A neuro-rehabilitation hospital runs trials with tetraplegic people who carry two brain implants. It needs a full-body exoskeleton that the wearer steers by thought, so that he can step and reach again. The hospital's own precision machine shop builds two a year, each to one wearer's measure. Two technicians do all the assembly. There is no money for moulds or dies, and bought-in plastic parts can be at most 420 mm long. Parts and labour may cost €120,000 a machine.

The machine works indoors under a ceiling hoist that follows the wearer. The hoist holds 250 kg on a latched swivel hook of 10 mm wire and may carry all the weight, so the machine need not balance. Helpers must be able to lay limp limbs in from an open side, and to move them by hand without power. The machine carries the implants' base station (240 × 160 × 65 mm, 48 V) and holds its two antennas over the implants.

| Target | Value |
|---|---|
| Wearer | 80 kg; hip–knee 440 mm, knee–ankle 410, shoulder–elbow 300, elbow–wrist 255 |
| Driven movements | 14: arm outward, arm up, elbow, forearm turn; hip, knee, ankle |
| Leg lift | thigh (8 kg) 60° forward, lower leg (5 kg) hanging |
| Arm load | 2 kg at the palm, arm level |
| Range | hip 20° back, 100° forward; knee 90°; ankle ±15°; arm 15° out, 90° up; elbow 115°; forearm ±50° |
| Speed | hip, shoulder, elbow 100°/s; knee, ankle 200°/s |
| Mass | at most 75 kg |
| Width, arms hanging | at most 900 mm |
| Hook height | at most 2,200 mm |
| Supply | 48 V, one hour off the mains |
| Stop | two independent paths; limbs sink at 45°/s at most |
| Closing gaps in reach | 25 mm (ISO 13854), or too narrow for a finger |
| Wearing parts | last 15,000 strides |

---

**1. What each joint must hold**

I estimate the machine's thigh at 6.5 kg, its shank and foot together at 6.5 kg, its upper arm at 3.4 kg and its forearm at 1.8 kg.
- Hip: (8 × 0.19 + 5 × 0.44 + 6.5 × 0.22 + 6.5 × 0.44) × 9.81 × sin 60° = 68 Nm.
- Shoulder, arm level, palm at 645 mm: (2 × 0.645 + 3.4 × 0.15 + 1.8 × 0.43) × 9.81 = 25 Nm.
- Elbow: 9 Nm.
- Forearm turn: about 1 Nm, if the load lies 50 mm off the axis.

**2. The hoist carries, the legs only move**

A machine that balances would need driven sideways hip movements and much stronger knees. The hoist is there, so I use it. Wearer and machine weigh 145 kg, against the hoist's 250.

The load runs from a spreader through two slings and two steel lifting arms into the cradles of the shoulder beam, and on into a 10 mm back plate. The spreader hangs behind the head, not above it, which keeps the hook low. Its sling lugs stand 155 mm from the middle, under a gusset that reaches 169 mm, so the tube between them hardly bends.

The wearer sits on a padded steel bar, 50 × 15 mm. With 800 N at its tip, 170 mm from the upright, the section beside a 9 mm screw hole sees 88 MPa.

**3. Drives that lie along the limb**

A motor and reducer on each axis is the obvious layout. At the ankle, 326 mm from the middle, a unit 80 mm long outside the plate would make the machine 930 mm wide. Instead, each motor lies beside a ball screw inside the link. A belt turns the nut, the screw travels, and a pair of wire ropes from the screw turns a drum on the joint. A ball screw also runs backwards, so a helper can move the limb.

Cost argues for few variants, so one leg size and one arm size serve twelve axes.

| Joint | Ratio | Rated torque at 88 % efficiency | Speed |
|---|---|---|---|
| Knee, ankle | 2.5 × 2π40/5 = 126 | 0.36 × 126 × 0.88 = 40 Nm | 242°/s |
| Hip | 251 | 79 Nm | 121°/s |
| Shoulder axes, elbow | 3 × 2π30/2 = 283 | 0.11 × 283 × 0.88 = 27 Nm | 148°/s |

With the knee's 5 mm lead the hip would have 40 Nm, short of its 68. With the hip's 2.5 mm lead the knee would be too slow. Only screw and nut differ between them.

**4. Ropes matched to small pulleys**

The hip's 100 Nm peak puts 1,250 N on each of its two 3 mm ropes, which break at 5 kN. The return pulley's pitch diameter is only 50 mm, because the thigh holds two drives head to tail and each return strand must pass the other drive. I therefore take 7x49 rope, whose wires are about 1/27 of its diameter: 200 GPa × 0.111/50 = 444 MPa in bending.

The loaded return strands pull the pulley with 5 kN. Its M8 tie stud of class 10.9 sees 137 MPa.

The drum runs on two taper roller bearings on a hollow 20 mm pin of 42CrMo4. A pull of 2,500 N, 30 mm from the plate, bends the pin at 105 MPa.

**5. Plates that are also the guides**

Each link that holds such drives is a main plate and a thinner guide plate in 7075, with the nut housings as spacers. Rollers on the screw's yoke run in slots in both plates and stop the screw from turning. No separate rails are needed. Hardened pins in a curved groove of each drum end the travel.

**6. A shoulder hinge behind the back**

A hinge above the wearer's own shoulder would follow it best, but needs structure beside his head. Mine stands behind the shoulder blade. A shoulder 155 mm in front of it parts from the machine's by 2 × 155 × sin 10° = 54 mm at 20° outward. I stop the hinge there, but whether his shoulder blade can follow that far isn't shown. It must be measured on the wearer before release; if it can't, the hinge must move closer to his shoulder.

**7. A forearm that opens**

A closed ring bearing would be stiffer, but the hand would have to be threaded through it. Two open arches take the arm from above. The wrist arch runs on three rollers and is held by three ball-jointed rods, which draw it back 5.6 mm at 60°. Its rope lane is 12.5 mm wide, so the rope can wander. A travelling screw is too long here, so the screw turns and its nut travels. The drive gives 2.5 Nm.

**8. Hips on one bent tube**

A 50 × 3 mm tube runs behind the back from hip to hip. At its clamp, the hip's peak and 26 kg of leg 202 mm away add up to about 150 Nm. A 10 mm pin keys the tube. The tightest place is the tube's own 3 mm wall: 150 Nm over 47 mm gives 3.2 kN, or 106 MPa.

As the leg swings back, a ledge of the thigh shell, 65 mm below the hip axis, closes on the tube and its clevis. With a stop at 30° the gap would fall to about 16 mm, so the stop stands at the 20° asked for. A clevis 58 mm high would still leave only 23 mm there. Mine is 52 mm high; its lower rear edge lies 42 mm behind the axis and 26 mm below it, which leaves 65 − (42 × sin 20° + 26 × cos 20°) = 26 mm. It is as low above as below, so one part fits both hips.

**9. Power, stop and looms**

The battery holds 48 V × 8.4 Ah = 403 Wh. Three leg motors draw 3 × 4.6 = 13.8 A behind a 15 A fuse.

Two relays in series feed the limbs; each coil runs through its own stop contact and its own watchdog. Friction brakes would trap a limb. Instead, each drive board loads its motor's windings with 2 ohms when unpowered.

One loom for each limb runs from board to board. It crosses hip, knee, shoulder and elbow in free bends between clamps, and passes the swing hinge through its hollow pin.

**Making two a year**

- Link plates, nut housings, clevises and elbow arches: milled aluminium.
- Drums, pulleys, pins, wrist arches: turned; bearing spacers ground to set the preload.
- Shells and covers: laser-sintered PA12, 2.5 to 3 mm thick, with no mould; only the upper arm's flat inner panel is laser-cut ABS. Thigh and shank shells exceed 420 mm and are split across; the upper arm's 380 mm stays whole.
- Back plate, rails, lifting arms: laser-cut.
- Vest and cuffs: cut from the roll, sewn and riveted.
- Bought: motors, ball screws, bearings, belts, ropes, battery, computer, cushions, slings.

**Assembly and service**

1. Thread the ropes through screw, spacer and plug. Swage and proof-load them on the bench. Build the drive round this set.
2. Join drives, return pulleys and drums to the main plates; close each link with its guide plate.
3. Build the back: plate, pelvis tube, shoulder beam, lifting arms, electronics.
4. Add thighs, shanks and feet, then the arms.
5. Fit the looms.
6. Close shells and covers; test the stop; fit cuffs, saddle, headrest and vest.
7. Hook in slings and spreader.

A rope set is changed as one unit. Ropes are inspected every 5,000 strides and changed at 20,000. To inspect them, cuffs and shells come off. A notch 30 mm wide in front of the knee would show its ropes sooner, but leave their drum within a finger's reach, so the thigh shell is closed there.

**Check**

| Target | Verdict |
|---|---|
| Wearer's measures | met; no length adjustment |
| 14 movements | met |
| Leg lift | 68 of 79 Nm; to be tested, as link masses are estimates |
| Arm load | 25 of 27 Nm; to be tested, thin margin: the arm's masses must first be summed from the model, and a stronger motor chosen if the shoulder then needs more than 27 Nm |
| Range | met: hip −20/120°, knee 100°, ankle ±20°, arm 20° out, if his shoulder blade can follow, and 100° up, elbow 130°, forearm ±60° |
| Speed | met: 121, 148 and 242°/s |
| Mass | met: 65 kg |
| Width | met: about 800 mm |
| Hook height | met: about 1,970 mm with straight legs |
| One hour | to be tested; leaves about 350 W for the drives |
| Stop | two paths: met; sinking, estimated at 20 to 30°/s: to be tested |
| Closing gaps | missed behind the knee: at its 100° stop the shank shell comes within about 3 mm of the thigh shell. Missed at the shoulder too: with the arm 15° back or 100° up, the shoulder eye comes within 3 to 4 mm of its slot's edge in the upper arm shell; the slot needs a flexible cover, which isn't in the model yet. Met: 26 mm behind the hip at its rear stop; the thigh shell shuts in the knee's rope drum. The other joints' gaps have still to be measured over their whole travel |
| Limbs laid in, moved by hand | open arches and straps: met; effort by hand: to be tested |
| 15,000 strides | to be tested: one hip set must first run 100,000 cycles at rated torque |
| Hoist, implants' units | met: 145 of 250 kg; the 10 mm hook enters a 30 mm ring; base station in the backpack, antennas on a headset. Missed: the wearer doesn't hang upright |
| Cost | not costed; served by shared drives, printed shells and bought screws. Parts, shop time and the two technicians' hours have yet to be added up against €120,000 |

One more weak spot: the lifting eyes lie behind the wearer, so he tips forward when fully hung. The angle must be measured, and before release the lifting arms must reach further forward over his shoulders, until their eyes stand over the common centre of gravity of wearer and machine, and longer slings must lift the spreader clear of his head, within the 2,200 − 1,970 = 230 mm that the hook may still rise. First it has to be worked out where that centre lies as the limbs move, how deep the longer arms must be, and how the slings, which then hang beside his head, stay clear of his raised hands. The model still has the shorter lifting arms and slings.

The knee can crush a finger from behind. A corner of the shank shell lies 27 mm behind the knee's axis and 66 mm below it. At 100° it stands 66 × sin 100° + 27 × cos 100° = 60 mm behind the axis, where the thigh shell reaches about 57 mm. The gap widens to 25 mm only at its mouth, so a finger can get in. Before release, a bellows from shell to shell must keep fingers out at every angle of the knee. The model has none yet.

design.py (build123d, millimetres) builds the pieces and their assembly, and ends with product, the parts list, where each made piece names the folder of its shop programs. Its other words: bodies: what moves as one, the first standing still; joins: how the copies of a body hold; joints: a tree, each at 0 in the pose drawn; stops: copies that meet at the end of a range; loops: pins that close a linkage; couples: gears, screws, belts and cables; cables: drawn only; order: each copy with the way it comes from, and how far; show: about six seconds of the product at work; stands: false if it is held, hung or bolted down; mounted: what a wall, door or bench holds; carries: the load of its use; yearly: how many are made in a year; spec: the ratings, loads, sizes and flows of such a product; drives: what moves each axis; tools: tool points with their payload; harnesses: wires and cables with their ends, holds and runs, cut to length. Part 1 of 6:

FILE: design.py
"""A four-limb exoskeleton with fourteen screw-and-cable actuators, on its spreader bar."""

from collections import defaultdict
from functools import cache, partial
from math import atan2, cos, degrees, hypot, pi, radians, sin, sqrt, tan
from types import SimpleNamespace as Sizes

from build123d import *


X, Y, Z = Vector(1, 0, 0), Vector(0, 1, 0), Vector(0, 0, 1)
LEFT, RIGHT = 1, -1
FRONT, REAR = -1, 1
SIDE = {LEFT: "left", RIGHT: "right"}
HALF = {FRONT: "front", REAR: "rear"}

# Metric screws: pitch, clearance hole, hexagon key, and heads as (across, high)
PITCH = {2.5: 0.45, 3: 0.5, 4: 0.7, 5: 0.8, 6: 1, 8: 1.25, 10: 1.5}
CLEAR = {2.5: 2.9, 3: 3.4, 4: 4.5, 5: 5.5, 6: 6.6, 8: 9, 10: 11}
KEY = {2.5: 2, 3: 2.5, 4: 3, 5: 4, 6: 5, 8: 6, 10: 8}
CAP_HEAD = {2.5: 4.5, 3: 5.5, 4: 7, 5: 8.5, 6: 10, 8: 13, 10: 16}
BUTTON_HEAD = {3: (5.7, 1.65), 4: (7.6, 2.2), 5: (9.5, 2.75), 6: (10.5, 3.3), 8: (14, 4.4)}
WASHER = {3: (3.2, 7, 0.5), 4: (4.3, 9, 0.8)}
FLATS = {3: 5.5, 4: 7, 5: 8, 8: 13}
SUNK_HEAD, FLAT_HEAD = 2.24, (9, 1.5)

# Skeleton. In a link's own frame x points outward, y backward, and the link runs along -z.
HIP_X, LEG_SPLAY = 252, 5
THIGH, SHANK, ANKLE_Z = 440, 410, 115
SWING_X, SWING_Y, BEAM_Z = 200, 240, 1452
SHOULDER_X, SHOULDER_Y, SHOULDER_Z, ARM_SPLAY = 300, 85, 1460, 8
UPPER_ARM, FOREARM, FOREARM_INSET = 300, 255, 80

# Pose and ranges, counted from standing straight with hanging arms. Each joint has its own stops; the controller keeps forearms and thighs apart.
# The swing hinge stands behind the wearer's shoulder, so its stops end where his shoulder blade can still follow
POSE = {
    LEFT: dict(hip=13.5, knee=25.5, ankle=12, swing=-2, shoulder=0, elbow=105, roll=45),
    RIGHT: dict(hip=11, knee=25.5, ankle=14.5, swing=-6, shoulder=5, elbow=94, roll=20),
}
RANGE = dict(hip=(-20, 120), knee=(0, 100), ankle=(-20, 20), swing=(-10, 20), shoulder=(-15, 100), elbow=(0, 130), roll=(-60, 60))

# The two sizes of screw-and-cable actuator. Plates and drum are (from, to) in x, round parts (across, long)
LEG = Sizes(
    name="Leg", radius=40, stroke=105, rope=3, ropes=(-1.6, 1.6), plane=19, idler_r=25,
    main=(49, 59), guide=(-29, -25), drum=(14, 48.5), drum_d=83, hub=None, barrel=(9, 18), lead_off=(-45, 5), bend=15, neck=7, slit=3.2,
    pin=20, pin_bore=11, pin_head=(34, 2.5), pin_end=8, bearing=(20, 42, 15), race=((38, 3), (33, 15)), inner_face=28, bearing_at=(15, 33.5), seats=(30, 33.5), spacer=26, lock_nut=(32, 6),
    hub_screw=6, hub_tap=15.5, hub_circle=31, hub_index=(45, 90), hub_holes=(0, 90, 180, 270), hub_dowels=(), dowel=(6, 16),
    screw=16, lead=5, bore=7, journal=12, nut_at=136, nut=28, nut_gap=4, overrun=3.5, collar=(34, 3), nose=26, nut_bearing=(30, 47, 18),
    housing=54, wall=4, foot=(14, 8), mount=5, mount_length=20, mount_y=20, mount_z=(6, -7), dowel_y=8, lid=5, lid_screw=4, lid_pitch=43,
    motor=(44, 76), encoder=(36, 12), shaft=6, pilot=(20, 2), motor_x=-2, centres=55.1, motor_screw=4, motor_pitch=34,
    tooth=3, teeth=(50, 20), belt=9, belt_back=1.2, wheel_hub=40, recess=29, coupling=(25, 32), grip=10, spigot=12, yoke=10, yoke_web=3, yoke_boss=20, roller=(10, 4), stud=5,
    idler_w=10, axle=(12, 18), needle=16, fork=(20, 18), fork_end=12, tie=8, tie_nut=(6.5, 8), tie_length=35, take_up=6,
    post=Sizes(thick=8, y=(-8, 13), top=8, finger=14, heel=(13, 16, 7), dowel=4.5, screw=8, screw_length=16),
    sleeve=9.1, plug=10, plug_pitch=0.75, stop_pin=(8, 16), stop_r=28.5, stop_arc=180,
    lead_window=(72, -15, 26, 20), rated=40, peak=80, speed=242, amps=4.6, wire="AWG18", bus_wire="AWG18", contact=7, clip=5.2,
)
ARM = Sizes(
    name="Arm", radius=30, stroke=68, rope=2, ropes=(-1.1, 1.1), plane=15, idler_r=17,
    main=(36, 44), guide=(-14.5, -11.5), drum=(0, 35.5), drum_d=62, hub=(48, 11), barrel=(7, 11), lead_off=(-48, 15), bend=10, neck=5.5, slit=3.4,
    pin=15, pin_bore=9, pin_head=(24, 2), pin_end=0.5, bearing=(15, 28, 7), race=((24, 0.3), (21, 7)), inner_face=21, bearing_at=(6, 28.5), seats=(13, 28.5), spacer=20, lock_nut=(25, 5),
    hub_screw=4, hub_tap=12.5, hub_circle=19, hub_index=(0, 60), hub_holes=(60, 120, 240, 300), hub_dowels=(30, 150, 210, 330), dowel=(4, 12),
    screw=10, lead=2, bore=4.6, journal=8, nut_at=88, nut=19, nut_gap=3, overrun=2.5, collar=(23, 2), nose=17, nut_bearing=(20, 32, 14),
    housing=38, wall=3, foot=(10, 7), mount=4, mount_length=14, mount_y=14, mount_z=(4.5, -5), dowel_y=5.5, lid=3, lid_screw=3, lid_pitch=30,
    motor=(30, 60), encoder=(26, 11), shaft=4, pilot=(12, 1.5), motor_x=4, centres=36.6, motor_screw=3, motor_pitch=23,
    tooth=2, teeth=(48, 16), belt=6, belt_back=0.7, wheel_hub=26, recess=22, coupling=(20, 25), grip=8, spigot=10, yoke=7, yoke_web=2, yoke_boss=15, roller=(7, 3), stud=3,
    idler_w=8, axle=(8, 13), needle=12, fork=(14, 13), fork_end=8, tie=5, tie_nut=(4, 5.1), tie_length=25, take_up=5,
    post=Sizes(thick=6, y=(-4.5, 9.5), top=4.5, finger=10, heel=(10, 10, 5), dowel=3.5, screw=5, screw_length=12),
    sleeve=6.1, plug=7, plug_pitch=0.5, stop_pin=(6, 12), stop_r=21, stop_arc=165,
    lead_window=(39, -12, 20, 18), rated=27, peak=36, speed=148, amps=1.8, wire="AWG20", bus_wire="AWG22", contact=4, clip=4,
)
# The hip lifts the whole leg, so its screw has half the lead: 251:1, against 126:1 at knee and ankle and 283:1 in the arms.
# Rated torques are the motors' at 88 % efficiency; the drive boards' current limits set the peaks
HIP_GEAR = Sizes(name="Hip", lead=2.5, rated=79, peak=100, speed=121)
# With a joint on its stop, the screw runs on by what the rope stretches. The swing's return strand is the longest, so its stroke starts further from the nut
STROKE_START = defaultdict(int, swing=2)
# Every rope is of the high-flex lay, which runs over sheaves of 15 diameters or more; breaking loads in kN, by diameter.
# The ropes are inspected every 5,000 strides or reaches, and changed at 20,000, after two years, or at the first broken wire
WIRE_ROPE = Sizes(lay="7x49", breaks={3: 5, 2: 2.2, 1: 0.55})
IDLER_TILT = 30  # sets the return strand beside the screw strand, clear of the motors
WHEEL_HUB = 6
LEAD_OFF = 55  # how far a rope bends inward from its groove to its barrel, on a radius of five diameters or more
BEARING_SHIM = 0.5
KEEPER = Sizes(thick=0.3, bend=1)
PRESS, SEAT, SLIDE = 0.03, 0.02, 0.1  # interference of pressed pins and of bearing seats, play of rollers and sliders
for k in (LEG, ARM):
    k.back_plane = k.plane + k.idler_r
    k.rim_at = k.hub[1] if k.hub else k.drum[0]
    k.stop_depth = k.stop_pin[1] - (k.main[1] - k.main[0])
    k.dowel_hole = k.dowel[0] + SEAT / 2
    k.groove, k.ridge = 4 * k.ropes[1], 0.3 * k.rope
    k.lid_at = k.nut_at + k.collar[1] + k.nut_bearing[2]
    k.housing_at = k.lid_at - k.nut_bearing[2] - k.wall
    k.belt_at = k.lid + 2.5
    k.wheels = [round(n * k.tooth / pi - k.tooth / 4, 2) for n in k.teeth]
    k.coupling_at = k.nut_at + k.nut + k.nut_gap
    k.yoke_at = k.coupling_at + k.coupling[1] + k.yoke_web - k.yoke / 2
    k.screw_length = k.stroke + k.nut + k.nut_gap
    k.nose_length = k.nut_at + k.nut - k.lid_at
    k.passage = k.barrel[0] + 0.5
    k.idler_d = 2 * k.idler_r + k.rope
    k.idler_x = k.plane + k.idler_r * sin(radians(IDLER_TILT))
    k.idler_y = -k.radius + k.idler_r * cos(radians(IDLER_TILT))
    k.fork_reach = k.idler_d / 2 + 1.5 + k.fork_end
    k.post_reach = k.fork_reach + k.take_up
    k.post.screw_at = (k.post.thick + k.post.heel[0] / 2, k.post.y[0] + k.post.heel[1] / 2)
    k.motor_y = -k.radius + sqrt(k.centres ** 2 - (k.plane - k.motor_x) ** 2)
    k.belt_angle = degrees(atan2(-(k.motor_y + k.radius), k.motor_x - k.plane))

# Joint encoders of the legs, drive boards and cable clips
RING = Sizes(d=86, x=27, width=9)
HEAD = Sizes(at=48.5, angle=-7, size=(10, 22, 23), pitch=14)
BOARD = Sizes(size=(70, 38, 1.6), holes=29, y=8, bus_y=8.6, lift=2.5, pad=(22, 16))
CLIP = Sizes(size=(7, 9, 7), high=3.5, saddle=(22, 16, 1))
CLAMP = Sizes(width=8, wall=1, reach=4.5, screw=3, screw_length=5)
GROMMET = Sizes(x=53, neck=8, flange=(11, 1.5), seat=15)

# The links that hold actuators. Places on a plate are (along the link, y); outlines are (along, y front, y back);
# windows are (along, y, length, width); joints are given for the near and the far end. Clips sit on the main plate's face,
# rim clips on its edge at (along, front or rear), and loom clamps on the guide plate at (along, y, heading)
KNEE_BLOCK = Sizes(along=(68, 104), y=(-30, 6), plate=(4, 14), head=39, screws=[(a, y) for a in (75, 97) for y in (-23, -1)], dowels=[(86, -24), (86, 0)],
                   boss=(88, 1, 32, 38), guide_screws=[(96, -10), (96, 12)], band_screws=[(82, -10), (82, 12)])
CRADLE = Sizes(x=138, thick=12, posts=56, post=13, floor=1433, bottom=1335, screws=(1350, 1415))
THIGH_LINK = Sizes(
    name="Thigh", k=LEG, span=THIGH, joints=("hip", "knee"), senses=(1, 1), idler_at=332, board_at=140,
    main=[(-22, -12, 12), (0, -26, 26), (40, -46, 44), (118, -66, 60), (322, -60, 66), (440, -36, 36), (472, -18, 18)],
    guide=[(95, -56, 44), (112, -64, 60), (140, -66, 62), (300, -62, 65), (335, -60, 62)], main_windows=[(220, 0, 50, 30)], guide_windows=[(140, 6, 40, 34)],
    shell_screws=[(a, y) for a in (108, 252, 276, 318) for y in (-22, 22)], cuff_screws=[(a, y) for a in (226, 284) for y in (-18, 18)],
    rail_screws=[(a, y) for a in (120, 150) for y in (-40, 40)], bolts=[], dowels=[], taps=[], clips=[(100, 35), (180, 35), (260, -35)],
    rim_clips=[(292, FRONT)], clamps=[(326, -52, 0)],
)
SHANK_LINK = Sizes(
    name="Shank", k=LEG, span=SHANK, joints=(None, "ankle"), senses=(-1,), idler_at=256, board_at=140,
    main=[(66, -34, 8), (82, -38, 36), (130, -42, 58), (292, -40, 66), (410, -37, 36), (426, -33, 32), (443, -17, 17)],
    guide=[(72, -42, 26), (110, -42, 60), (310, -40, 66)], main_windows=[(168, -16, 40, 24), (155, 28, 30, 26)], guide_windows=[(140, 36, 36, 26)],
    shell_screws=[(a, y) for a in (170, 232, 282, 302) for y in (-30, 18)], cuff_screws=[], rail_screws=[(210, -16), (210, 16)],
    bolts=KNEE_BLOCK.screws, dowels=KNEE_BLOCK.dowels, taps=[], clips=[(200, -22)], rim_clips=[], clamps=[],
)
UPPER_ARM_LINK = Sizes(
    name="Upper arm", k=ARM, span=UPPER_ARM, joints=("shoulder", "elbow"), senses=(1, -1), idler_at=222, board_at=92,
    main=[(-22, -12, 12), (0, -25, 25), (76, -49, 44), (224, -44, 49), (300, -25, 25), (322, -12, 12)],
    guide=[(60, -42, 42), (84, -50, 50), (228, -50, 50), (250, -40, 40)], main_windows=[], guide_windows=[(150, 0, 110, 30)],
    shell_screws=[(68, -10), (240, -28), (240, 28)], cuff_screws=[], rail_screws=[],
    bolts=[], dowels=[], taps=[], clips=[(125, -30), (175, 30)], rim_clips=[(95, FRONT), (205, REAR)], clamps=[(69, -35, -25), (227, 47, 165)],
)
BEAM_LINK = Sizes(
    name="Beam", k=ARM, span=2 * SWING_X, joints=("swing", "swing"), senses=(-1, 1), idler_at=322, board_at=135,
    main=[(-26, -14, 14), (0, -31, 31), (52, -62, 62), (348, -62, 62), (400, -31, 31), (426, -14, 14)],
    guide=[(82, -49, 49), (318, -49, 49)], main_windows=[(200, y, 24, 12) for y in (-50, 50)], guide_windows=[(200, 0, 160, 30)],
    shell_screws=[], cuff_screws=[], rail_screws=[], bolts=[(SWING_X + x, y) for x in (-CRADLE.x, CRADLE.x) for y in (-CRADLE.posts, CRADLE.posts)],
    dowels=[], taps=[(34, -32), (34, 32), (366, -32), (366, 32), (110, 52), (290, -52)], clips=[(85, 22), (170, 40), (230, -40), (315, -22)], rim_clips=[], clamps=[],
)

# Hip and ankle
KNUCKLE = Sizes(d=78, face=6, lug=(40, 44, 24), bolt_x=-6, bolt=8, recess=(35, 6.5), pilot=2, play=0.15)
CLEVIS = Sizes(front=-38, nose=40, rear=42, high=52, web=-24.5, inner=(-34, -44), spigot=31, counterbore=8, cross_at=16, pin=10)
PELVIS = Sizes(d=50, wall=3, x=-18, bend=120, back_y=202, clamp_x=80, clamp=(26, 96), clamp_pitch=80, clamp_ear=12, key=60)
ANKLE_BRACKET = Sizes(half=38, inner=-31, crown=-1, gap=3.5, skirt=60, toe=34, base=10, pocket=(-10, -52, 26, 56), pocket_depth=4, screws=[(x, y) for x in (-12, 20) for y in (-10, 10)])
FOOT = Sizes(centre=-97, toe_out=6, heel=95, toe=-215, width=130, sole=6, plate=8, tread=4, shoe=54, instep_y=-74, instep_z=62, heel_z=62, heel_side=115, heel_lap=16)
INSTEP = Sizes(strap=(50, 3), bend=3, tail=23, plate_at=17, screws=(-14, 14), lap=(40, 150))  # the lap's angles count from the outer side

# Shoulder link: a crank under the swing drum, and an eye that carries the upper arm
EYE = Sizes(thick=9, head=25, reach=85, foot=(44, 10), top=22, bottom=-30, dowels=(150, 330), loom=(-15.5, -3, 12), clamp_y=70)
CRANK = Sizes(thick=20, width=30, hub=25, angle=-41, holes=(0, 60, 180, 240), dowels=(30, 210), channel=(10.5, 12, 66), side_screws=(50, 72), side_z=-16)
FLANGE = Sizes(high=25, thick=16, screws=(66.5, 79), dowel=87, rows=(-12, 17), loom=(3, 10))  # the crank's end, inside its fairing
FAIRING = Sizes(top=48, bottom=-100, shallow=-34, clear=53, play=1, ties=[(64, 41.5), (78, 41.5), (76, -27.5), (34, -58), (26, -88)], seat=2.7)

# Forearm, in its own frame: y points to its underside
ELBOW_ARCH = Sizes(r=(48, 62), width=30, end=98, flat=35, pad=28, window=(59, 73, 47), dowels=(90, 270), screws=[(x, z) for x in (-27, 27) for z in (-8.5, 8.5)])
WRIST_ARCH = Sizes(r=(37, 59), width=28, end=94, track_r=51.5, circle=42.5, holes=(-80, -45, 45, 80),
                   groove=(1, 12.5, 0.7), anchor_z=8)  # the rope's two ends lie side by side in the groove, and wander across it as the arch draws back
ROD = Sizes(angles=(80, -45, -80), circle=54, d=5, ball=6, stand=9, socket=(9, 20), seat=8)
MAST = Sizes(y=(62, 70), half=37, tip=(282, 19), waist=248, rope_y=59.5, rope=1, pulley_r=8.5, pulley_x=21.5, pulley_z=(-27.5, -233.5), board=(-15, -158),
             bush=(3.2, 4, 4.4), take_up=2, far_pulley=(-24, -239.5))  # the wrist's two pulleys are staggered, so that the rope's ends pass each other
GUIDE_PULLEY = Sizes(bore=4.2, hub=(8, 4), rim=2.6, seat=1.2)
GUARD = Sizes(half=36, top=53, wall=2, z=(-16, -233), screws=(-38, -205))
ROLL = Sizes(block=(-44, -56), y=82, screw_x=18, motor_x=-12, screw=6, lead=2, tip=-226, nut=(12, 16), middle=-149, motor=(22, 46), encoder=(20, 11),
             motor_pitch=17, motor_slide=0.6, wheel=12.2, block_screws=(-23, 4), bearing=(4, 11, 8), spacer=(4.3, 6, 5), radius=58.8, rated=2.5, peak=5, speed=150, amps=0.5,
             rope=MAST.rope, barrel=(3, 5), lead_off=74, bend=8, neck=3, slit=1.7,
             carriage=28, web=6, web_high=4, guide=(28, 77.5), guide_d=6, tip_block=7, tip_screws=(-2, 8), tip_bearing=(3, 6, 2.5))
ROLLERS = Sizes(angles=(-20, 0, 20), d=8, length=14, stud=4, bracket=(46, 10), face=-270, screws=(-6, 6))
HAND = Sizes(r=(37, 46), flange=5, length=30, end=100, strap=(50, 4, 25), strap_at=(36.8, -12), rivets=(-6, 6),
             finger=[(44.5, 20, 7, 14), (53, 48, 6.5, 13), (52, 80, 6, 11), (36, 115, 5.5, 9), (12, 138, 5, 7), (2, 150, 4, 5)])

# Back
BACK = Sizes(y=(164, 174), outline=[(872, 34), (884, 112), (975, 112), (990, 136), (1300, 148), (1432, 150), (1540, 126), (1580, 70)],
             windows=[(0, 1045, 110, 60, 15), (0, 1250, 120, 100, 15), (-48, 1535, 20, 32, 6), (48, 1535, 20, 32, 6)], cushion_screws=[(-40, 976), (40, 976), (-112, 1400), (112, 1400)])
CUSHION = Sizes(thick=30, cover=1.5, outline=[(885, 70), (950, 128), (1025, 106), (1275, 106), (1335, 140), (1400, 140), (1510, 80)])
PACK = Sizes(seam=1160, screws=[(x * s, z) for x, z in ((124, 1010), (128, 1140), (131, 1185), (135, 1315)) for s in (-1, 1)], stop=(0, 1265), vents=(1040, 1052, 1064, 1076, 1088))
LOOM_X, STOP_Y, STOP_PANEL, STOP_DEPTH = 110, 323, 5, 44
BATTERY = Sizes(size=(200, 100, 100), at=(0, 1044), ears=(212, 30), sockets={
    "main switch": ("rocker", (21, 15), (-25, 244, 994), (0, 0, -1)), "charger": ("XLR", (20, 20), (25, 244, 994), (0, 0, -1))})
STATION = Sizes(size=(240, 160, 65), at=(0, 1262), ears=(220, 172), sockets={  # sockets are (plug, mouth, place, way out)
    "supply": ("pluggable 3.81 2", (9, 11.5), (-62, 239, 1205), (0, 1, 0)), "Ethernet": ("RJ45", (14, 13.5), (-92, 239, 1215), (0, 1, 0)),
    "left": ("SMA", (8.5, 8.5), (103, 215, 1342), (0, 0, 1)), "right": ("SMA", (8.5, 8.5), (-103, 215, 1342), (0, 0, 1))})
COMPUTER = Sizes(size=(170, 80, 110), at=(0, 1388), ears=(182, 50), sockets={
    "supply": ("pluggable 3.81 2", (9, 11.5), (68, 256, 1348), (0, 0, -1)), "CAN": ("D-sub 15", (26, 9), (32, 256, 1348), (0, 0, -1)), "Ethernet": ("RJ45", (14, 13.5), (-50, 256, 1348), (0, 0, -1))})
POWER_BOARD = Sizes(size=(190, 80, 1.6), z=1112, y=228, holes=(176, 66), rear_x=62, inlet_x=-36, lift=10, posts=[(-36, 28), (30, 20), (-45, -10), (55, -4)])
LIMB_OUTLETS = {(LEFT, "leg"): ("J2", -14, 15), (RIGHT, "leg"): ("J3", -14, 15), (LEFT, "arm"): ("J4", 14, 7.5), (RIGHT, "arm"): ("J5", 14, 7.5)}  # socket, its y, fuse
SADDLE = Sizes(screws=(883, 903), bar=(50, 15), z=838, bend=34, top=916, reach=128, pad=(72, 44), front=-35, rear=140)
HEADREST = Sizes(screws=(1540, 1564), bar=(22, 8), offset=22, pad_screws=(1690, 1720), z=(1632, 1792), half=92, crown=50, thick=66, knob=(32, 20, 20))

# Suspension
LIFT = Sizes(bar=16, thick=6, eye=(150, 1580), hole=16, bolts=40, notch=(58, 9))
SPREADER = Sizes(length=630, d=32, wall=2, y=215, z=1856, gusset=(169, 34, 66, 6), ring=(50, 30, 86))
LUG = Sizes(x=155, drop=26, hole=12, width=26)  # in the gusset's plane, so that hook, ring and slings pull in one line
SLEEVE = Sizes(x=172, length=66, y=(-26, 20), high=40, screw=8, screws=(30, 54))
BALANCE = Sizes(size=(376, 22, 8), rise=10, screw=6, screw_x=179)
HOOK = Sizes(wire=8, ends=(11, 19), centres=54, seat=-0.2, edge=0.8)
SLING = Sizes(eye=4.2, web=2, width=10)

# What holds the wearer: wraps are (half width, front y, corner radius, bottom z, top z)
CHEST, WAIST, WRAP = (155, -110, 100, 1135, 1320), (138, -86, 88, 1028, 1131), 5
WEBBING, CHEST_STRAPS, WAIST_STRAPS = (38, 2), (1156, 1204, 1250), (1052,)
STRAP_RIVETS, SUSPENDER_ANGLE = (38, 10), 30
LAP = Sizes(rise_at=28, lean=25, start=14, arc=20, buckle=31)  # where a girth's free end rises, and where it lies on the right length
STRAP_PLATE = Sizes(size=(20, 38, 5), x=122, screw=5, screws=(-10, 10), tail=12, bend=3)  # clamps a strap's end on the back plate
YOKE_STRAP = Sizes(width=70, thick=5, x=38, z=1285, lean=14, rake=26, slope=160, crown=60)
THIGH_CUFF = Sizes(plate=(205, 96, 3), at=188, block=(120, 64, 26), block_at=245, band=(125, 4, 74), band_at=255, rivets=(-38, 0, 38), seat=6.6)
CUFF_SCREW, RIVET_GRIP, RIVET_HOLE, KEY_HOLE = 4, 10, 4.1, 11
TAPE = 1  # each half of a hook-and-loop fastener, as closed
STAY = Sizes(thick=3, arc=14, margin=6)
SHIN_CUFF = Sizes(rail=(176, 64, 3), at=145, rail_holes=(126, 154, 182), band=(50, 8, 40), band_at=KNEE_BLOCK.band_screws[0][0], tail=26, front=-81, end=12,
                  pad=(96, 5, 69), centre=-130, screw=5, screw_y=17, guard=(44, 2), guard_screw=14, guard_rivet=75)
HEADSET = Sizes(at=(0, -5, 1765), half=(84, 102), band=(22, 4), crown=74, pods=38)

# Shells, as rows of (z, x inner, x outer, y front, y back)
THIGH_UPPER_ROWS = [(48, -32, 56, -15, 13), (42, -32, 63, -30, 27), (27, -32, 67, -45, 41), (0, -32, 69, -54, 52), (-60, -32, 77, -66, 69),
                    (-105, -32, 86, -75, 75), (-135, -32, 89, -88, 77), (-200, -32, 92, -87, 78), (-267, -32, 93, -82, 78)]
THIGH_CREASE = 6  # the row at which the thigh's front breaks back toward the hip
THIGH_LOWER_ROWS = [(-267, -32, 90, -79, 76), (-325, -32, 89, -76, 73), (-380, -27, 86, -66, 62), (-440, -16, 80, -50, 49),
                    (-466, -12, 75, -40, 40), (-482, -8, 68, -24, 24), (-487, -6, 62, -11, 11)]
SHANK_UPPER_ROWS = [(-22, -26, 72, -58, 52), (-50, -32, 79, -62, 62), (-120, -32, 84, -62, 82), (-195, -32, 87, -59, 90), (-252, -32, 87, -56, 90)]
SHANK_LOWER_ROWS = [(-252, -32, 85, -54, 88), (-312, -32, 83, -53, 80), (-365, -29, 77, -51, 64), (-410, -24, 71, -49, 50),
                    (-436, -20, 68, -40, 40), (-452, -16, 63, -24, 24), (-457, -12, 57, -11, 11)]
UPPER_ARM_ROWS = [(42, -17, 40, -16, 24), (36, -17, 47, -29, 37), (20, -17, 53, -43, 50), (-10, -17, 58, -54, 59), (-70, -17, 63, -63, 66),
                  (-150, -17, 64, -66, 68), (-230, -17, 63, -60, 62), (-290, -17, 58, -46, 47), (-318, -17, 53, -35, 35),
                  (-333, -17, 46, -22, 22), (-338, -17, 38, -11, 11)]
# Forearm shell and backpack, as rows of (z, y open side, y crown, x from, x to)
FOREARM_ROWS = [(44, 30, 76, -24, 24), (36, 30, 88, -40, 40), (16, 30, 97, -52, 52), (-30, 30, 100, -54, 54), (-120, 30, 99, -49, 49),
                (-215, 30, 97, -45, 45), (-250, 30, 88, -43, 43), (-287, 30, 78, -26, 26)]
PACK_ROWS = [(1432, 160, 308, -150, 150), (1380, 160, 318, -150, 150), (1280, 160, 322, -147, 147), (1120, 160, 316, -140, 140), (1024, 160, 305, -136, 136), (990, 160, 294, -128, 128)]
FOREARM_RIM, FOREARM_SHELL_SCREWS = (50, 61), [(8, -28), (0, -256)]
ARM_SHELL_BOSSES = [(-38, 14), (-50, -35), (-57, -110), (-57, -185), (59, -110), (59, -185)]
ARM_VENT = Sizes(slot=((-30, 2), (-34, -26), 4), scoop=[(-26, -8), (-36, -8), (-41, -30), (-37, -62), (-24, -52)], depth=1)
SHANK_VENTS = Sizes(y=24, z=(-132, -270), size=(5, 18))
FOREARM_PORTS = [(0, 76, -190), (0, 80, -90)]
PORT, SHANK_PORT, UPPER_ARM_PORT = 5, (54, -40, -259), (8, -20, 26)  # small round holes in the shells' fronts
LEG_WALL, ARM_WALL, SEAM, NOTCH_X = 3, 2.5, 0.4, 7.5
FINGER = 25  # the gap that doesn't crush a finger, ISO 13854
HIP_NOTCH = [(-110, -CLEVIS.nose - FINGER), (32, -CLEVIS.nose - FINGER, 4), (39, -81, 6), (110, -122), (110, 80), (-110, 80)]
ANKLE_NOTCH = [(-90, 40), (-38, 18), (38, 18), (90, 40), (90, -80), (-90, -80)]
KNEELING_CUT = [(-15, -51, 0), (27, -66, 20), (62, -104, 40), (120, -126, 0)]  # leaves a finger's room to the thigh shell at the knee's stop only at the gap's mouth; nearer the axis about 3 mm remain, which a bellows must shut off
BEAM_COVER = Sizes(x=(-18, 64), nose=37, half=65.5, skirt=32, rim=2, floor_screws=[(43, -46), (43, 46)])


# ---------------------------------------------------------------- frames

def point(frame, x=0, y=0, z=0):
    return [round(v, 4) for v in (frame * Pos(x, y, z)).position]


def way(frame, x=0, y=0, z=0):
    return [round(v, 10) for v in ((frame * Pos(x, y, z)).position - frame.position).normalized()]


@cache
def frames(side):
    """The links' frames in that side's pose, all drawn on the left; the right side is their mirror image."""
    pose, f = POSE[side], Sizes()
    f.pelvis = Pos(HIP_X, 0, HIP_Z) * Rot(0, -LEG_SPLAY, 0)
    f.thigh = f.pelvis * Rot(-pose["hip"], 0, 0)
    f.shank = f.thigh * Pos(0, 0, -THIGH) * Rot(pose["knee"], 0, 0)
    f.ankle = f.shank * Pos(0, 0, -SHANK) * Rot(-pose["ankle"], 0, 0)
    f.foot = f.ankle * Rot(0, LEG_SPLAY, 0) * Pos(0, 0, -ANKLE_Z)
    f.crank = Pos(SWING_X, SWING_Y, BEAM_Z) * Rot(0, 0, pose["swing"])
    f.eye = f.crank * EYE_ON_CRANK
    f.upper = f.eye * Rot(-pose["shoulder"], 0, 0)
    f.elbow = f.upper * Pos(0, 0, -UPPER_ARM) * Rot(-pose["elbow"], 0, 0)
    f.fore = f.elbow * Pos(-FOREARM_INSET, 0, 0)
    f.wrist = f.fore * Pos(0, 0, -FOREARM + drawn_back(pose["roll"])) * Rot(0, 0, -pose["roll"])
    return f


def drawn_back(roll):
    """How far the three rods pull the wrist arch toward the elbow at that roll."""
    return ROD_SPAN - sqrt(ROD_SPAN ** 2 - 2 * ROD.circle * WRIST_ARCH.circle * (1 - cos(radians(roll))))


def polar(r, angle):
    return r * cos(radians(angle)), r * sin(radians(angle))


def on_arch(r, angle):
    """A place on a forearm arch; the angle counts from its underside toward the outside."""
    return polar(r, 90 - angle)


def across(x, along=0, y=0):
    """The place of a piece whose z points outward and whose x points along the link."""
    return Pos(x, y, -along) * Rot(0, 90, 0)


def lengthwise(x, y, along):
    """The place of a piece whose z points along the link."""
    return Pos(x, y, -along) * Rot(180, 0, 0)


def facing(origin, x_dir, z_dir):
    return Plane(origin, x_dir, z_dir).location


HEAD_SEAT = Rot(0, 0, HEAD.angle) * Pos(HEAD.at, 0)  # on a radius of the encoder ring
KNEE_CLAMP = across(KNEE_BLOCK.plate[0], 59, -19) * Rot(0, 180, 15)
EYE_CLAMP = facing((-EYE.thick, EYE.clamp_y, EYE.loom[1]), -Y, -X)
ELBOW_CLAMP = across(ELBOW_ARCH.window[1]) * Rot(0, 180, -15) * Pos(0, -ARM.clip / 2 - CLAMP.reach)  # its screw is on the elbow's axis
EYE_ON_CRANK = Pos(SHOULDER_X - SWING_X, SHOULDER_Y - SWING_Y, SHOULDER_Z - BEAM_Z) * Rot(0, -ARM_SPLAY, 0)
BEAM = Pos(SWING_X, SWING_Y, BEAM_Z) * Rot(0, -90, 0) * Pos(0, 0, 2 * SWING_X)
HIP_Z = ANKLE_Z + (THIGH * cos(radians(POSE[LEFT]["hip"])) + SHANK * cos(radians(POSE[LEFT]["ankle"]))) * cos(radians(LEG_SPLAY))
TUBE_X, TUBE_Z = HIP_X + PELVIS.x * cos(radians(LEG_SPLAY)), HIP_Z + PELVIS.x * sin(radians(LEG_SPLAY))
ROD_SPAN = FOREARM - (ELBOW_ARCH.width + WRIST_ARCH.width) / 2 - 2 * ROD.stand
ROD_LENGTH = hypot(ROD_SPAN, ROD.circle - WRIST_ARCH.circle)
GROMMET_AT = Vector(GROMMET.x, 0, THIGH_UPPER_ROWS[0][0])
CRANK_END = SHOULDER_Y - SWING_Y + EYE.reach
BEAM_TOP = BEAM_Z + ARM.main[1]
CUSHION_Y = BACK.y[0] - CUSHION.thick
LIFT_X = CRADLE.x + (LIFT.bar + LIFT.thick) / 2
SHOE = Pos(FOOT.centre, 0, 0) * Rot(0, 0, FOOT.toe_out)
SLING_EYE = Vector(LIFT_X, *LIFT.eye)
SLING_PIVOT = Vector(LUG.x, SPREADER.y, SPREADER.z - LUG.drop - (LUG.hole - HOOK.wire) / 2 + HOOK.edge - HOOK.ends[0])
SLING_WAY = (SLING_PIVOT - SLING_EYE).normalized()
SLING_FROM = SLING_EYE + SLING_WAY * ((LIFT.hole - HOOK.wire) / 2 - HOOK.edge)
SLING_TO = SLING_PIVOT + SLING_WAY * HOOK.ends[0]
SLING_LENGTH = round((SLING_TO - SLING_FROM).length - 2 * (HOOK.centres + sum(HOOK.ends) + HOOK.seat), 1)


def sided(side, place, flip="x"):
    """Where a piece lies on that side. flip names the axis along which the piece is its own mirror image, or is mirrored."""
    if side == LEFT:
        return place
    p = Plane(place)
    image = Plane((-p.origin.X, p.origin.Y, p.origin.Z), (p.x_dir.X, -p.x_dir.Y, -p.x_dir.Z), (-p.z_dir.X, p.z_dir.Y, p.z_dir.Z))
    return image.location * {"x": Rot(0, 0, 0), "y": Rot(0, 0, 180), "z": Rot(0, 180, 0)}[flip]


# ---------------------------------------------------------------- lofted skins

def skin_section(z, x0, x1, y0, y1, edge, corner, crown):
    """A shell's outline: flat toward the wearer, flat in front and behind, crowned outside."""
    depth, middle = y1 - y0, (y0 + y1) / 2
    edge, corner = min(edge, depth / 5), min(corner, depth / 4, (x1 - x0) / 3)
    eave, ridge = x1 - crown * depth, x1 + crown * depth * 0.6
    blend = eave + (ridge - eave) * corner / (depth / 2)
    spans = [[(x0, y0 + edge), (x0, y1 - edge)], [(x0, y1 - edge), (x0, y1), (x0 + edge, y1)], [(x0 + edge, y1), (eave - corner, y1)],
             [(eave - corner, y1), (eave, y1), (blend, y1 - corner)], [(blend, y1 - corner), (ridge, middle), (blend, y0 + corner)],
             [(blend, y0 + corner), (eave, y0), (eave - corner, y0)], [(eave - corner, y0), (x0 + edge, y0)], [(x0 + edge, y0), (x0, y0), (x0, y0 + edge)]]
    return Wire([Edge.make_bezier(*[(x, y, z) for x, y in span]) for span in spans])


def even(rows, count=22):
    """Rows at even steps, on curves that pass through the given ones without overshoot."""
    steps = [hypot(b[0] - a[0], 2 * max(abs(v - u) for u, v in zip(a[1:], b[1:]))) for a, b in zip(rows, rows[1:])]
    rates = [[(v - u) / h for u, v in zip(a, b)] for a, b, h in zip(rows, rows[1:], steps)]
    slopes = [rates[0], *([2 * p * q / (p + q) if p * q > 0 else 0 for p, q in zip(a, b)] for a, b in zip(rates, rates[1:])), rates[-1]]
    out = []
    for i in range(count):
        s, n = i * sum(steps) / (count - 1), 0
        while n < len(steps) - 1 and s > steps[n]:
            s, n = s - steps[n], n + 1
        t, h = s / steps[n], steps[n]
        out.append([(1 + 2 * t) * (1 - t) ** 2 * a + t * (1 - t) ** 2 * h * p + t * t * (3 - 2 * t) * b + t * t * (t - 1) * h * q
                    for a, b, p, q in zip(rows[n], rows[n + 1], slopes[n], slopes[n + 1])])
    return out


def inset(rows, wall, shut):
    """The rows of the room inside a wall. shut says for the upper and the lower end whether the wall closes it."""
    out = []
    for n, row in enumerate(rows):
        a, b = rows[max(n - 1, 0)], rows[min(n + 1, len(rows) - 1)]
        slopes = [(v - u) / (b[0] - a[0]) for u, v in zip(a[1:], b[1:])]
        lean = (slopes[3] - slopes[2]) / 2
        shift = wall * lean / hypot(1, lean)
        if n in (0, len(rows) - 1):
            shift = (wall if shut[n > 0] else -1) * (1 if n else -1)
        out.append((row[0] + shift, *(v + sign * wall * hypot(1, s) + s * shift for v, s, sign in zip(row[1:], slopes, (1, -1, 1, -1)))))
    return out


def skin(rows, wall=0, shut=(True, True), edge=10, corner=22, crown=0.08, crease=None):
    rows = inset(rows, wall, shut) if wall else rows
    lofted = lambda run: Solid.make_loft([skin_section(*row, max(edge - wall, 1), corner - wall, crown) for row in even(run)])
    return lofted(rows[:crease + 1]) + lofted(rows[crease:]) if crease else lofted(rows)


# ---------------------------------------------------------------- features, for use inside BuildPart and BuildSketch

UP = (Align.CENTER, Align.CENTER, Align.MIN)


def rod(at, along, d, length, mode=Mode.ADD):
    add(Solid.make_cylinder(d / 2, length, Plane(at, z_dir=along)), mode=mode)


def block(xs, ys, zs, mode=Mode.ADD):
    (x0, x1), (y0, y1), (z0, z1) = sorted(xs), sorted(ys), sorted(zs)
    add(Solid.make_box(x1 - x0, y1 - y0, z1 - z0, Plane((x0, y0, z0))), mode=mode)


def drill(places, along, d, depth):
    if places:
        add([Solid.make_cylinder(d / 2, depth, Plane(at, z_dir=along)) for at in places], mode=Mode.SUBTRACT)


def tap(places, along, d, depth):
    """Blind threads, with the tap drill's hole beyond them."""
    drill(places, along, d, depth)
    drill(places, along, d - PITCH[d], depth + 2 * PITCH[d])


def countersink(places, along, d, depth):
    drill(places, along, CLEAR[d], depth)
    r = SUNK_HEAD * d / 2
    drill(places, -along, 2 * r, 2)
    add([Solid.make_cone(r, d / 2, r - d / 2, Plane(at, z_dir=along)) for at in places], mode=Mode.SUBTRACT)


def outline(points, radius=0):
    """A face through corner points, rounded by radius; a point's third number is a radius of its own."""
    with BuildSketch(mode=Mode.PRIVATE) as sketch:
        corners = [p[:2] for p in points]
        turn = sum(a[0] * b[1] - a[1] * b[0] for a, b in zip(corners, corners[1:] + corners[:1]))
        Polygon(*(corners if turn > 0 else corners[::-1]), align=None)
        for p in points:
            if r := p[2] if len(p) > 2 else radius:
                fillet(sketch.vertices().sort_by_distance((p[0], p[1], 0))[0], r)
    return sketch.sketch


def slab(face, start, end, plane=Plane.XY, mode=Mode.ADD):
    """Extrudes a face on that plane, from one offset to another."""
    extrude(plane.offset(start) * face, amount=end - start, dir=plane.z_dir, mode=mode)


def rectangle(u, v, length, width, radius):
    return outline([(u - length / 2, v - width / 2), (u + length / 2, v - width / 2), (u + length / 2, v + width / 2), (u - length / 2, v + width / 2)], radius)


def slot(a, b, width):
    with BuildSketch(mode=Mode.PRIVATE) as sketch:
        SlotCenterPoint(((a[0] + b[0]) / 2, (a[1] + b[1]) / 2), b, width)
    return sketch.sketch


def sector(radii, start, end):
    """A piece of a ring between two angles on a forearm arch."""
    with BuildSketch(mode=Mode.PRIVATE) as sketch:
        with BuildLine():
            for r in radii:
                CenterArc((0, 0), r, 90 - end, end - start)
            for a in (start, end):
                Line(on_arch(radii[0], a), on_arch(radii[1], a))
        make_face()
    return sketch.sketch


def symmetric(rows, radius):
    """An outline from rows of (height, half width)."""
    return outline([(w, z) for z, w in rows] + [(-w, z) for z, w in rows[::-1]], radius)


def spin(profile, mode=Mode.ADD):
    """Revolves a profile of (diameter, z) about z."""
    revolve(Plane.XZ * outline([(d / 2, z) for d, z in profile]), Axis.Z, mode=mode)


def tube(bore, d, start, end, mode=Mode.ADD):
    spin([(bore, start), (d, start), (d, end), (bore, end)], mode)


def hexagon(flats):
    return outline([polar(flats / sqrt(3), a) for a in range(0, 360, 60)])


def handed(part, side):
    return part if side == LEFT else mirror(part, Plane.YZ)


def extent(step):
    return abs(step[0]) if isinstance(step, tuple) else step


def station(band, n, along=0):
    """The place so far along a step of a band's path; along a bend it counts in degrees."""
    here = Location()
    for step, far in zip(band.path, [*map(extent, band.path[:n]), along]):
        if isinstance(step, tuple):
            centre = step[1] + band.thick if step[0] > 0 else -step[1]
            here = here * Pos(0, 0, centre) * Rot(0, -far * step[0] / extent(step), 0) * Pos(0, 0, -centre)
        else:
            here = here * Pos(far, 0, 0)
    return here


def strip(band):
    """A bent strip. Its path starts along +x on z = 0: a number is a flat, a pair a bend of (angle, inner radius), upward if positive.
    Holes are (which step of the path, how far along it, y, diameter)."""
    sides = ([], [])
    for n, step in enumerate(band.path):
        stations = [station(band, n, share * extent(step)) for share in ((0, 0.5, 1) if isinstance(step, tuple) else (0, 1))]
        for edges, z in zip(sides, (0, band.thick)):
            points = [(s * Pos(0, 0, z)).position for s in stations]
            edges.append(Edge.make_three_point_arc(*points) if len(points) == 3 else Edge.make_line(*points))
    tips = [Edge.make_line(s.position, (s * Pos(0, 0, band.thick)).position) for s in (Location(), stations[-1])]
    with BuildPart() as p:
        extrude(Face(Wire(sides[0] + sides[1] + tips)), amount=band.width / 2, both=True)
        if band.corner:
            fillet([p.edges().sort_by_distance(t.center() + Y * y)[0] for t in tips for y in (-band.width / 2, band.width / 2)], band.corner)
        for n, along, y, d in band.holes:
            at = station(band, n, along)
            drill([point(at, 0, y, -0.5)], way(at, z=1), d, band.thick + 1)
    return p.part


def band(width, thick, path, corner=0, holes=()):
    return Sizes(width=width, thick=thick, path=path, corner=corner, holes=holes)


# ---------------------------------------------------------------- standard parts

def shank_and_socket(d, length, top, key):
    spin([(0, 0), (d, 0), (d, 0.1 * d - length), (0.8 * d, -length), (0, -length)])
    slab(hexagon(key), top - 0.35 * d, top, mode=Mode.SUBTRACT)


def make_cap_screw(d, length):
    with BuildPart() as p:
        spin([(0, 0), (CAP_HEAD[d], 0), (CAP_HEAD[d], 0.9 * d), (CAP_HEAD[d] - 0.2 * d, d), (0, d)])
        shank_and_socket(d, length, d, KEY[d])
    return p.part


def make_button_screw(d, length):
    wide, high = BUTTON_HEAD[d]
    with BuildPart() as p:
        spin([(0, 0), (wide, 0), (wide, 0.15 * high), (0.9 * wide, 0.4 * high), (0.42 * wide, high), (0, high)])
        shank_and_socket(d, length, high, 0.6 * d)
    return p.part


def make_flat_screw(d, length):
    wide, high = FLAT_HEAD
    with BuildPart() as p:
        spin([(0, 0), (wide, 0), (wide, high - 0.3), (wide - 0.6, high), (0, high)])
        shank_and_socket(d, length, high, 0.6 * d)
    return p.part


def make_sunk_screw(d, length):
    with BuildPart() as p:
        spin([(0, 0), (SUNK_HEAD * d, 0), (0, -SUNK_HEAD * d / 2)])
        shank_and_socket(d, length, 0, 0.6 * d)
    return p.part


def make_tie_stud(k):
    with BuildPart() as p:
        rod((0, 0, 0), -Z, k.tie, k.tie_length)
        chamfer(p.edges().sort_by(Axis.Z)[0], k.tie / 10)
    return p.part


def make_tapping_screw(d, length):
    with BuildPart() as p:
        spin([(0, 2.2), (4, 2.2), (5.6, 1.2), (5.6, 0), (d, 0), (d, 1.5 - length), (1, -length), (0, -length)])
        for size in ((2.8, 0.7), (0.7, 2.8)):
            slab(rectangle(0, 0, *size, 0), 1, 2.2, mode=Mode.SUBTRACT)
    return p.part


def hex_nut(d, high):
    with BuildPart() as p:
        slab(hexagon(FLATS[d]), 0, high)
        Hole(d / 2)
    return p.part

def make_tension_nut():
    return hex_nut(3, 2.4)


def locking_nut(d, high, overall):
    with BuildPart() as p:
        slab(hexagon(FLATS[d]), 0, high)
        rod((0, 0, high), Z, 0.85 * FLATS[d], overall - high)
        Hole(d / 2)
    return p.part


def make_tie_nut(k):
    return locking_nut(k.tie, *k.tie_nut)


def make_shim_pack(k):
    """Peeled to the gap that the ropes' tension leaves between fork and post, so that the nut preloads the whole tie stud."""
    with BuildPart() as p:
        slab(rectangle(0, 0, k.fork[1], k.fork[1], 1), 0, k.take_up - KEEPER.thick)
        slab(slot((0, 0), (0, k.fork[1]), CLEAR[k.tie] - 0.4), 0, k.take_up, mode=Mode.SUBTRACT)
    return p.part


def make_roll_lock_nut():
    return locking_nut(4, 3.2, 5)


def make_pulley_washer():
    return ring(*WASHER[3])


def make_cuff_washer():
    return ring(*WASHER[4])


def dowel(d, length):
    with BuildPart() as p:
        Cylinder(d / 2, length, align=UP)
        chamfer(p.edges().filter_by(GeomType.CIRCLE), 0.5)
    return p.part


def rivet(head, grip):
    with BuildPart() as p:
        spin([*head, (4, -grip), (7, -grip), (7, -grip - 0.8), (4, -grip - 2), (0, -grip - 2)])
    return p.part


def make_cuff_rivet():
    """Its head lies flush in the cuff's stay, whose underside is z = 0."""
    return rivet([(0, STAY.thick), (4 * SUNK_HEAD, STAY.thick), (4, STAY.thick + 2 - 2 * SUNK_HEAD)], RIVET_GRIP)


def make_strap_rivet():
    return rivet([(0, 2), (4, 2), (7, 0.8), (7, 0), (4, 0)], WEBBING[1] + WRAP)


def ring(bore, d, width):
    with BuildPart() as p:
        tube(bore, d, 0, width)
    return p.part


def inner_ring(bore, d, width):
    return ring(bore, bore + (d - bore) / 3 - 0.1, width)


def outer_ring(bore, d, width):
    return ring(bore + (d - bore) / 3 + 0.1, d, width)


def make_joint_bearing_inner(k):
    """Legs: a taper roller bearing 32004. Arms: an angular contact bearing 7902. The face that takes the thrust lies on z = 0."""
    bore, _, width = k.bearing
    with BuildPart() as p:
        spin([(bore, 0), (k.inner_face, 0), *((d - 0.1, z) for d, z in k.race), (bore, width)])
    return p.part


def make_joint_bearing_outer(k):
    _, d, width = k.bearing
    with BuildPart() as p:
        spin([*k.race, (d, width), (d, k.race[0][1])])
    return p.part


def make_shim(k):
    return ring(k.pin + 0.1, k.inner_face, k.main[0] - k.drum[1])


def bearing_spacer_profile(k):
    long = k.seats[1] - k.seats[0]
    return [(k.pin + 0.2, 0), (k.spacer, 0), (k.spacer, long), (k.pin + 0.2, long)]


def make_bearing_spacer(k):
    """Ground to the bearings' preload, so that the lock nut can be drawn fully tight and clamps the pin's head on the plate."""
    with BuildPart() as p:
        spin(bearing_spacer_profile(k))
    return p.part


def make_lock_nut(k):
    """The leg's takes a hook spanner. The arm's lies sunk in the drum, and takes a face spanner."""
    d, high = k.lock_nut
    with BuildPart() as p:
        spin([(k.pin, 0), (k.pin + 6, 0), (d, 1.5), (d, high), (k.pin, high)])
        if k is LEG:
            with PolarLocations(d / 2, 4):
                Box(4, 4, high, align=UP, mode=Mode.SUBTRACT)
        else:
            drill([(*polar((k.pin + d) / 4, a), high) for a in range(0, 360, 90)], -Z, 2.5, 3)
    return p.part


# ---------------------------------------------------------------- the screw-and-cable actuator

def make_nut_bearing_inner(k):
    return inner_ring(*k.nut_bearing)


def make_nut_bearing_outer(k):
    return outer_ring(*k.nut_bearing)


def make_bearing_shim(k):
    """Peeled until the bearings stand 0.05 proud of their housing, so that the motor plate clamps them."""
    return ring(k.nut_bearing[1] - 5, k.nut_bearing[1] - 0.2, BEARING_SHIM)


def make_ball_screw(k):
    """Bored for the rope, with a step for its sleeve. The thread ends on z = 0, where the journal for the coupling begins."""
    end, step, tapped = k.grip, 2.5 * k.rope - k.screw_length / 2, k.plug + 2 - k.screw_length
    with BuildPart() as p:
        spin([(k.bore, step), (k.sleeve, step), (k.sleeve, tapped), (k.plug, tapped), (k.plug, -k.screw_length),
              (k.screw - 1, -k.screw_length), (k.screw, 0.5 - k.screw_length), (k.screw, 0), (k.journal, 0), (k.journal, end), (k.bore, end)])
    return p.part


def make_ball_nut(k):
    """With a collar and a journal for its bearings, and a threaded nose for the belt wheel."""
    (collar, a), seat, b = k.collar, k.nut_bearing[0] + SEAT / 2, k.collar[1] + k.nut_bearing[2] - 0.5
    with BuildPart() as p:
        spin([(k.screw, 0), (collar, 0), (collar, a), (seat, a), (seat, b), (k.nose, b), (k.nose, k.nut), (k.screw, k.nut)])
    return p.part


def belt_wheel(bore, d, hub, start, belt_at, belt, clamp=0, flanged=False):
    """A toothed wheel, drawn at its tip circle."""
    a, b = belt_at - 0.5, belt_at + belt + 0.5
    with BuildPart() as p:
        spin([(bore, start), (hub, start), (hub, a - 1), (d, a - 1), (d, b + 1 + clamp), (bore, b + 1 + clamp)])
        for z in (a - 1, b) if flanged else ():
            tube(bore, d + 3, z, z + 1)
    return p.part


def belt_loop(wheels, centres, back, width):
    """A toothed belt round two wheels, the first at the origin and the second on +x."""
    lean = degrees(atan2(sqrt(centres ** 2 - ((wheels[0] - wheels[1]) / 2) ** 2), (wheels[0] - wheels[1]) / 2))
    with BuildPart() as p:
        with BuildSketch():
            for grow, mode in ((back, Mode.ADD), (0, Mode.SUBTRACT)):
                with BuildLine():
                    a = CenterArc((0, 0), wheels[0] / 2 + grow, lean, 360 - 2 * lean)
                    b = CenterArc((centres, 0), wheels[1] / 2 + grow, -lean, 2 * lean)
                    Line(a @ 1, b @ 0)
                    Line(b @ 1, a @ 0)
                make_face(mode=mode)
        extrude(amount=width)
    return p.part


def pinion(bore, d, start, belt_at, belt, flanged=True):
    """A small belt wheel. Its clamping hub faces away from the plate, where the key reaches it."""
    return belt_wheel(bore, d, bore + 3, start, belt_at, belt, WHEEL_HUB, flanged)


def make_nut_wheel(k):
    """Screws on the nut's nose. At the end of the stroke the coupling's near hub dips into its recess."""
    with BuildPart() as p:
        add(belt_wheel(k.nose, k.wheels[0], k.wheel_hub, 0.5, k.belt_at, k.belt))
        tube(k.nose, k.collar[0], 0, 0.5)
        drill([(0, 0, k.nose_length)], Z, k.recess, k.coupling[1])
    return p.part


def make_motor_wheel(k):
    return pinion(k.shaft, k.wheels[1], k.pilot[1] + 0.5, k.belt_at, k.belt)


def make_belt(k):
    return belt_loop(k.wheels, k.centres, k.belt_back, k.belt)


def motor_case(motor, encoder, pilot, shaft, screw, pitch):
    """A brushless motor with its encoder behind. Its flange lies on z = 0."""
    (d, long), tail = motor, motor[1] + encoder[1]
    with BuildPart() as p:
        spin([(0, pilot[1]), pilot, (pilot[0], 0), (d - 1, 0), (d, -0.5), (d, 1 - long), (d - 2, -long), (encoder[0], -long), (encoder[0], 1 - tail), (encoder[0] - 2, -tail), (0, -tail)])
        drill([(0, 0, pilot[1])], -Z, shaft + 0.06, long)
        drill([(0, 0, -9.9)], -Z, d / 2 + 1, long - 19.8)
        drill([(0, y, 0) for y in (-pitch / 2, pitch / 2)], -Z, screw, 2.2 * screw)
    return p.part


def motor_rotor(motor, shaft, out):
    with BuildPart() as p:
        rod((0, 0, out), -Z, shaft, out + motor[1] - 4)
        rod((0, 0, -10), -Z, motor[0] / 2, motor[1] - 20)
    return p.part


def make_motor(k):
    return motor_case(k.motor, k.encoder, k.pilot, k.shaft, k.motor_screw, k.motor_pitch)


def make_rotor(k):
    return motor_rotor(k.motor, k.shaft, k.belt_at + k.belt + 1.5 + WHEEL_HUB)


def make_coupling(k):
    """A metal bellows between two clamp hubs: stiff in twist, and soft across, so that the screw may wobble."""
    d, long = k.coupling
    folds = [(d - 3 * (n % 2), k.grip + n * (long - 2 * k.grip) / 8) for n in range(9)]
    with BuildPart() as p:
        spin([(k.journal, 0), (d, 0), *folds, (d, long), (k.spigot, long), (k.spigot, long - k.grip), (d - 6, long - k.grip), (d - 6, k.grip), (k.journal, k.grip)])
    return p.part


def make_roller(k):
    with BuildPart() as p:
        spin([(0, -1.5 * k.stud), (k.stud, -1.5 * k.stud), (k.stud, 0), (k.stud + 2, 0), (k.stud + 2, 0.5), (k.roller[0], 0.5), (k.roller[0], 0.5 + k.roller[1]), (0, 0.5 + k.roller[1])])
    return p.part


def make_rope_sleeve(k):
    """Swaged on the ropes, and shut in between the screw's step and the spacer."""
    with BuildPart() as p:
        Cylinder((k.sleeve - SLIDE) / 2, 5 * k.rope)
        Hole(k.ropes[1] + k.rope / 2)  # the bore closes on the two ropes
    return p.part


def spacer_length(k):
    return k.screw_length / 2 - 2.5 * k.rope - k.plug


def make_rope_spacer(k):
    return ring(k.bore, k.sleeve - SLIDE, spacer_length(k))


def rope_plug_profile(k):
    d, edge = k.plug, k.plug_pitch / 2
    return [(k.bore, 0), (d - 2 * edge, 0), (d, edge), (d, d), (k.bore, d)]


def make_rope_plug(k):
    """Screws into the ball screw's tail, and presses the spacer on the rope's sleeve."""
    with BuildPart() as p:
        spin(rope_plug_profile(k))
        block((-k.plug, k.plug), (-0.85, 0.85), (k.plug - 1.2, k.plug), Mode.SUBTRACT)
    return p.part


def make_rope_barrel(k):
    """Swaged along the ends of both ropes. Its face on z = 0 bears on a shoulder in the drum."""
    with BuildPart() as p:
        Cylinder(k.barrel[0] / 2, k.barrel[1], align=UP)
        drill([(x, 0, 0) for x in k.ropes], Z, k.rope, k.barrel[1])
    return p.part


def make_needle_bearing(k):
    return ring(k.axle[0] + 0.04, k.needle, k.idler_w)


def make_axle(k):
    return dowel(*k.axle)


def make_stop_pin(k):
    return dowel(*k.stop_pin)


def make_dowel(k):
    return dowel(*k.dowel)


def dowel_seats(k, places, along):
    """Blind holes, reamed under size, that hold one half of each dowel; the other half slips into the mating piece."""
    drill(places, along, k.dowel[0] - SEAT, k.dowel[1] / 2 + 0.5)


def make_nut_housing(k):
    """Carries the ball nut's bearings, and stands as a spacer between the link's two plates.
    Two dowels in its foot take the screw's thrust into the main plate, and two rows of screws its moment."""
    inner, outer, thick = k.guide[1] - k.plane, k.main[0] - k.plane, k.wall + k.nut_bearing[2]
    sides, rows = (-k.housing / 2, k.housing / 2), (-k.mount_y, k.mount_y)
    with BuildPart() as p:
        block((inner, outer), sides, (0, thick))
        block((outer - k.foot[1], outer), sides, (-k.foot[0], 0))
        drill([(0, 0, thick)], -Z, k.nut_bearing[1] - SEAT, k.nut_bearing[2] + BEARING_SHIM)
        drill([(0, 0, 0)], Z, k.nut_bearing[1] - 5, thick)
        tap([(x * k.lid_pitch / 2, y * k.lid_pitch / 2, thick) for x in (-1, 1) for y in (-1, 1)], -Z, k.lid_screw, 2 * k.lid_screw + 0.5)
        for x, along, grip in ((inner, X, 2 * k.mount), (outer, -X, k.mount_length - (k.main[1] - k.main[0]))):
            tap([(x, y, k.mount_z[0]) for y in rows], along, k.mount, grip + 1.2)
        drill([(outer, y, k.mount_z[1]) for y in rows], -X, k.mount, k.foot[1])
        drill([(outer, y, k.mount_z[1]) for y in (-k.dowel_y, k.dowel_y)], -X, k.dowel[0] - SEAT, k.foot[1])
    return p.part


def make_motor_plate(k):
    """Shuts the bearings in, and carries the motor in slots, by which the belt is tensioned."""
    turn, half, h = Rot(0, 0, k.belt_angle), k.motor[0] / 2 - 0.5, k.housing / 2
    (ax, ay, _), (bx, by, _) = (point(turn, k.centres + half, s * half) for s in (-1, 1))
    slope = tan(radians(k.belt_angle))
    with BuildPart() as p:
        with BuildSketch():
            add(outline([(h, h), (-h, h), (-h, ay - (h + ax) * slope, 8), (ax, ay, half - 1), (bx, by, half - 1), (bx - (h + by) / slope, -h), (h, -h)], 4))
            Circle(k.nut_bearing[1] / 2 - 2.5, mode=Mode.SUBTRACT)
            for y, width in ((0, k.pilot[0] + 0.2), (-k.motor_pitch / 2, CLEAR[k.motor_screw]), (k.motor_pitch / 2, CLEAR[k.motor_screw])):
                add(turn * slot((k.centres - 0.8, y), (k.centres + 0.4, y), width), mode=Mode.SUBTRACT)
            with GridLocations(k.lid_pitch, k.lid_pitch, 2, 2):
                Circle(CLEAR[k.lid_screw] / 2, mode=Mode.SUBTRACT)
        extrude(amount=k.lid / 2, both=True)
    return p.part
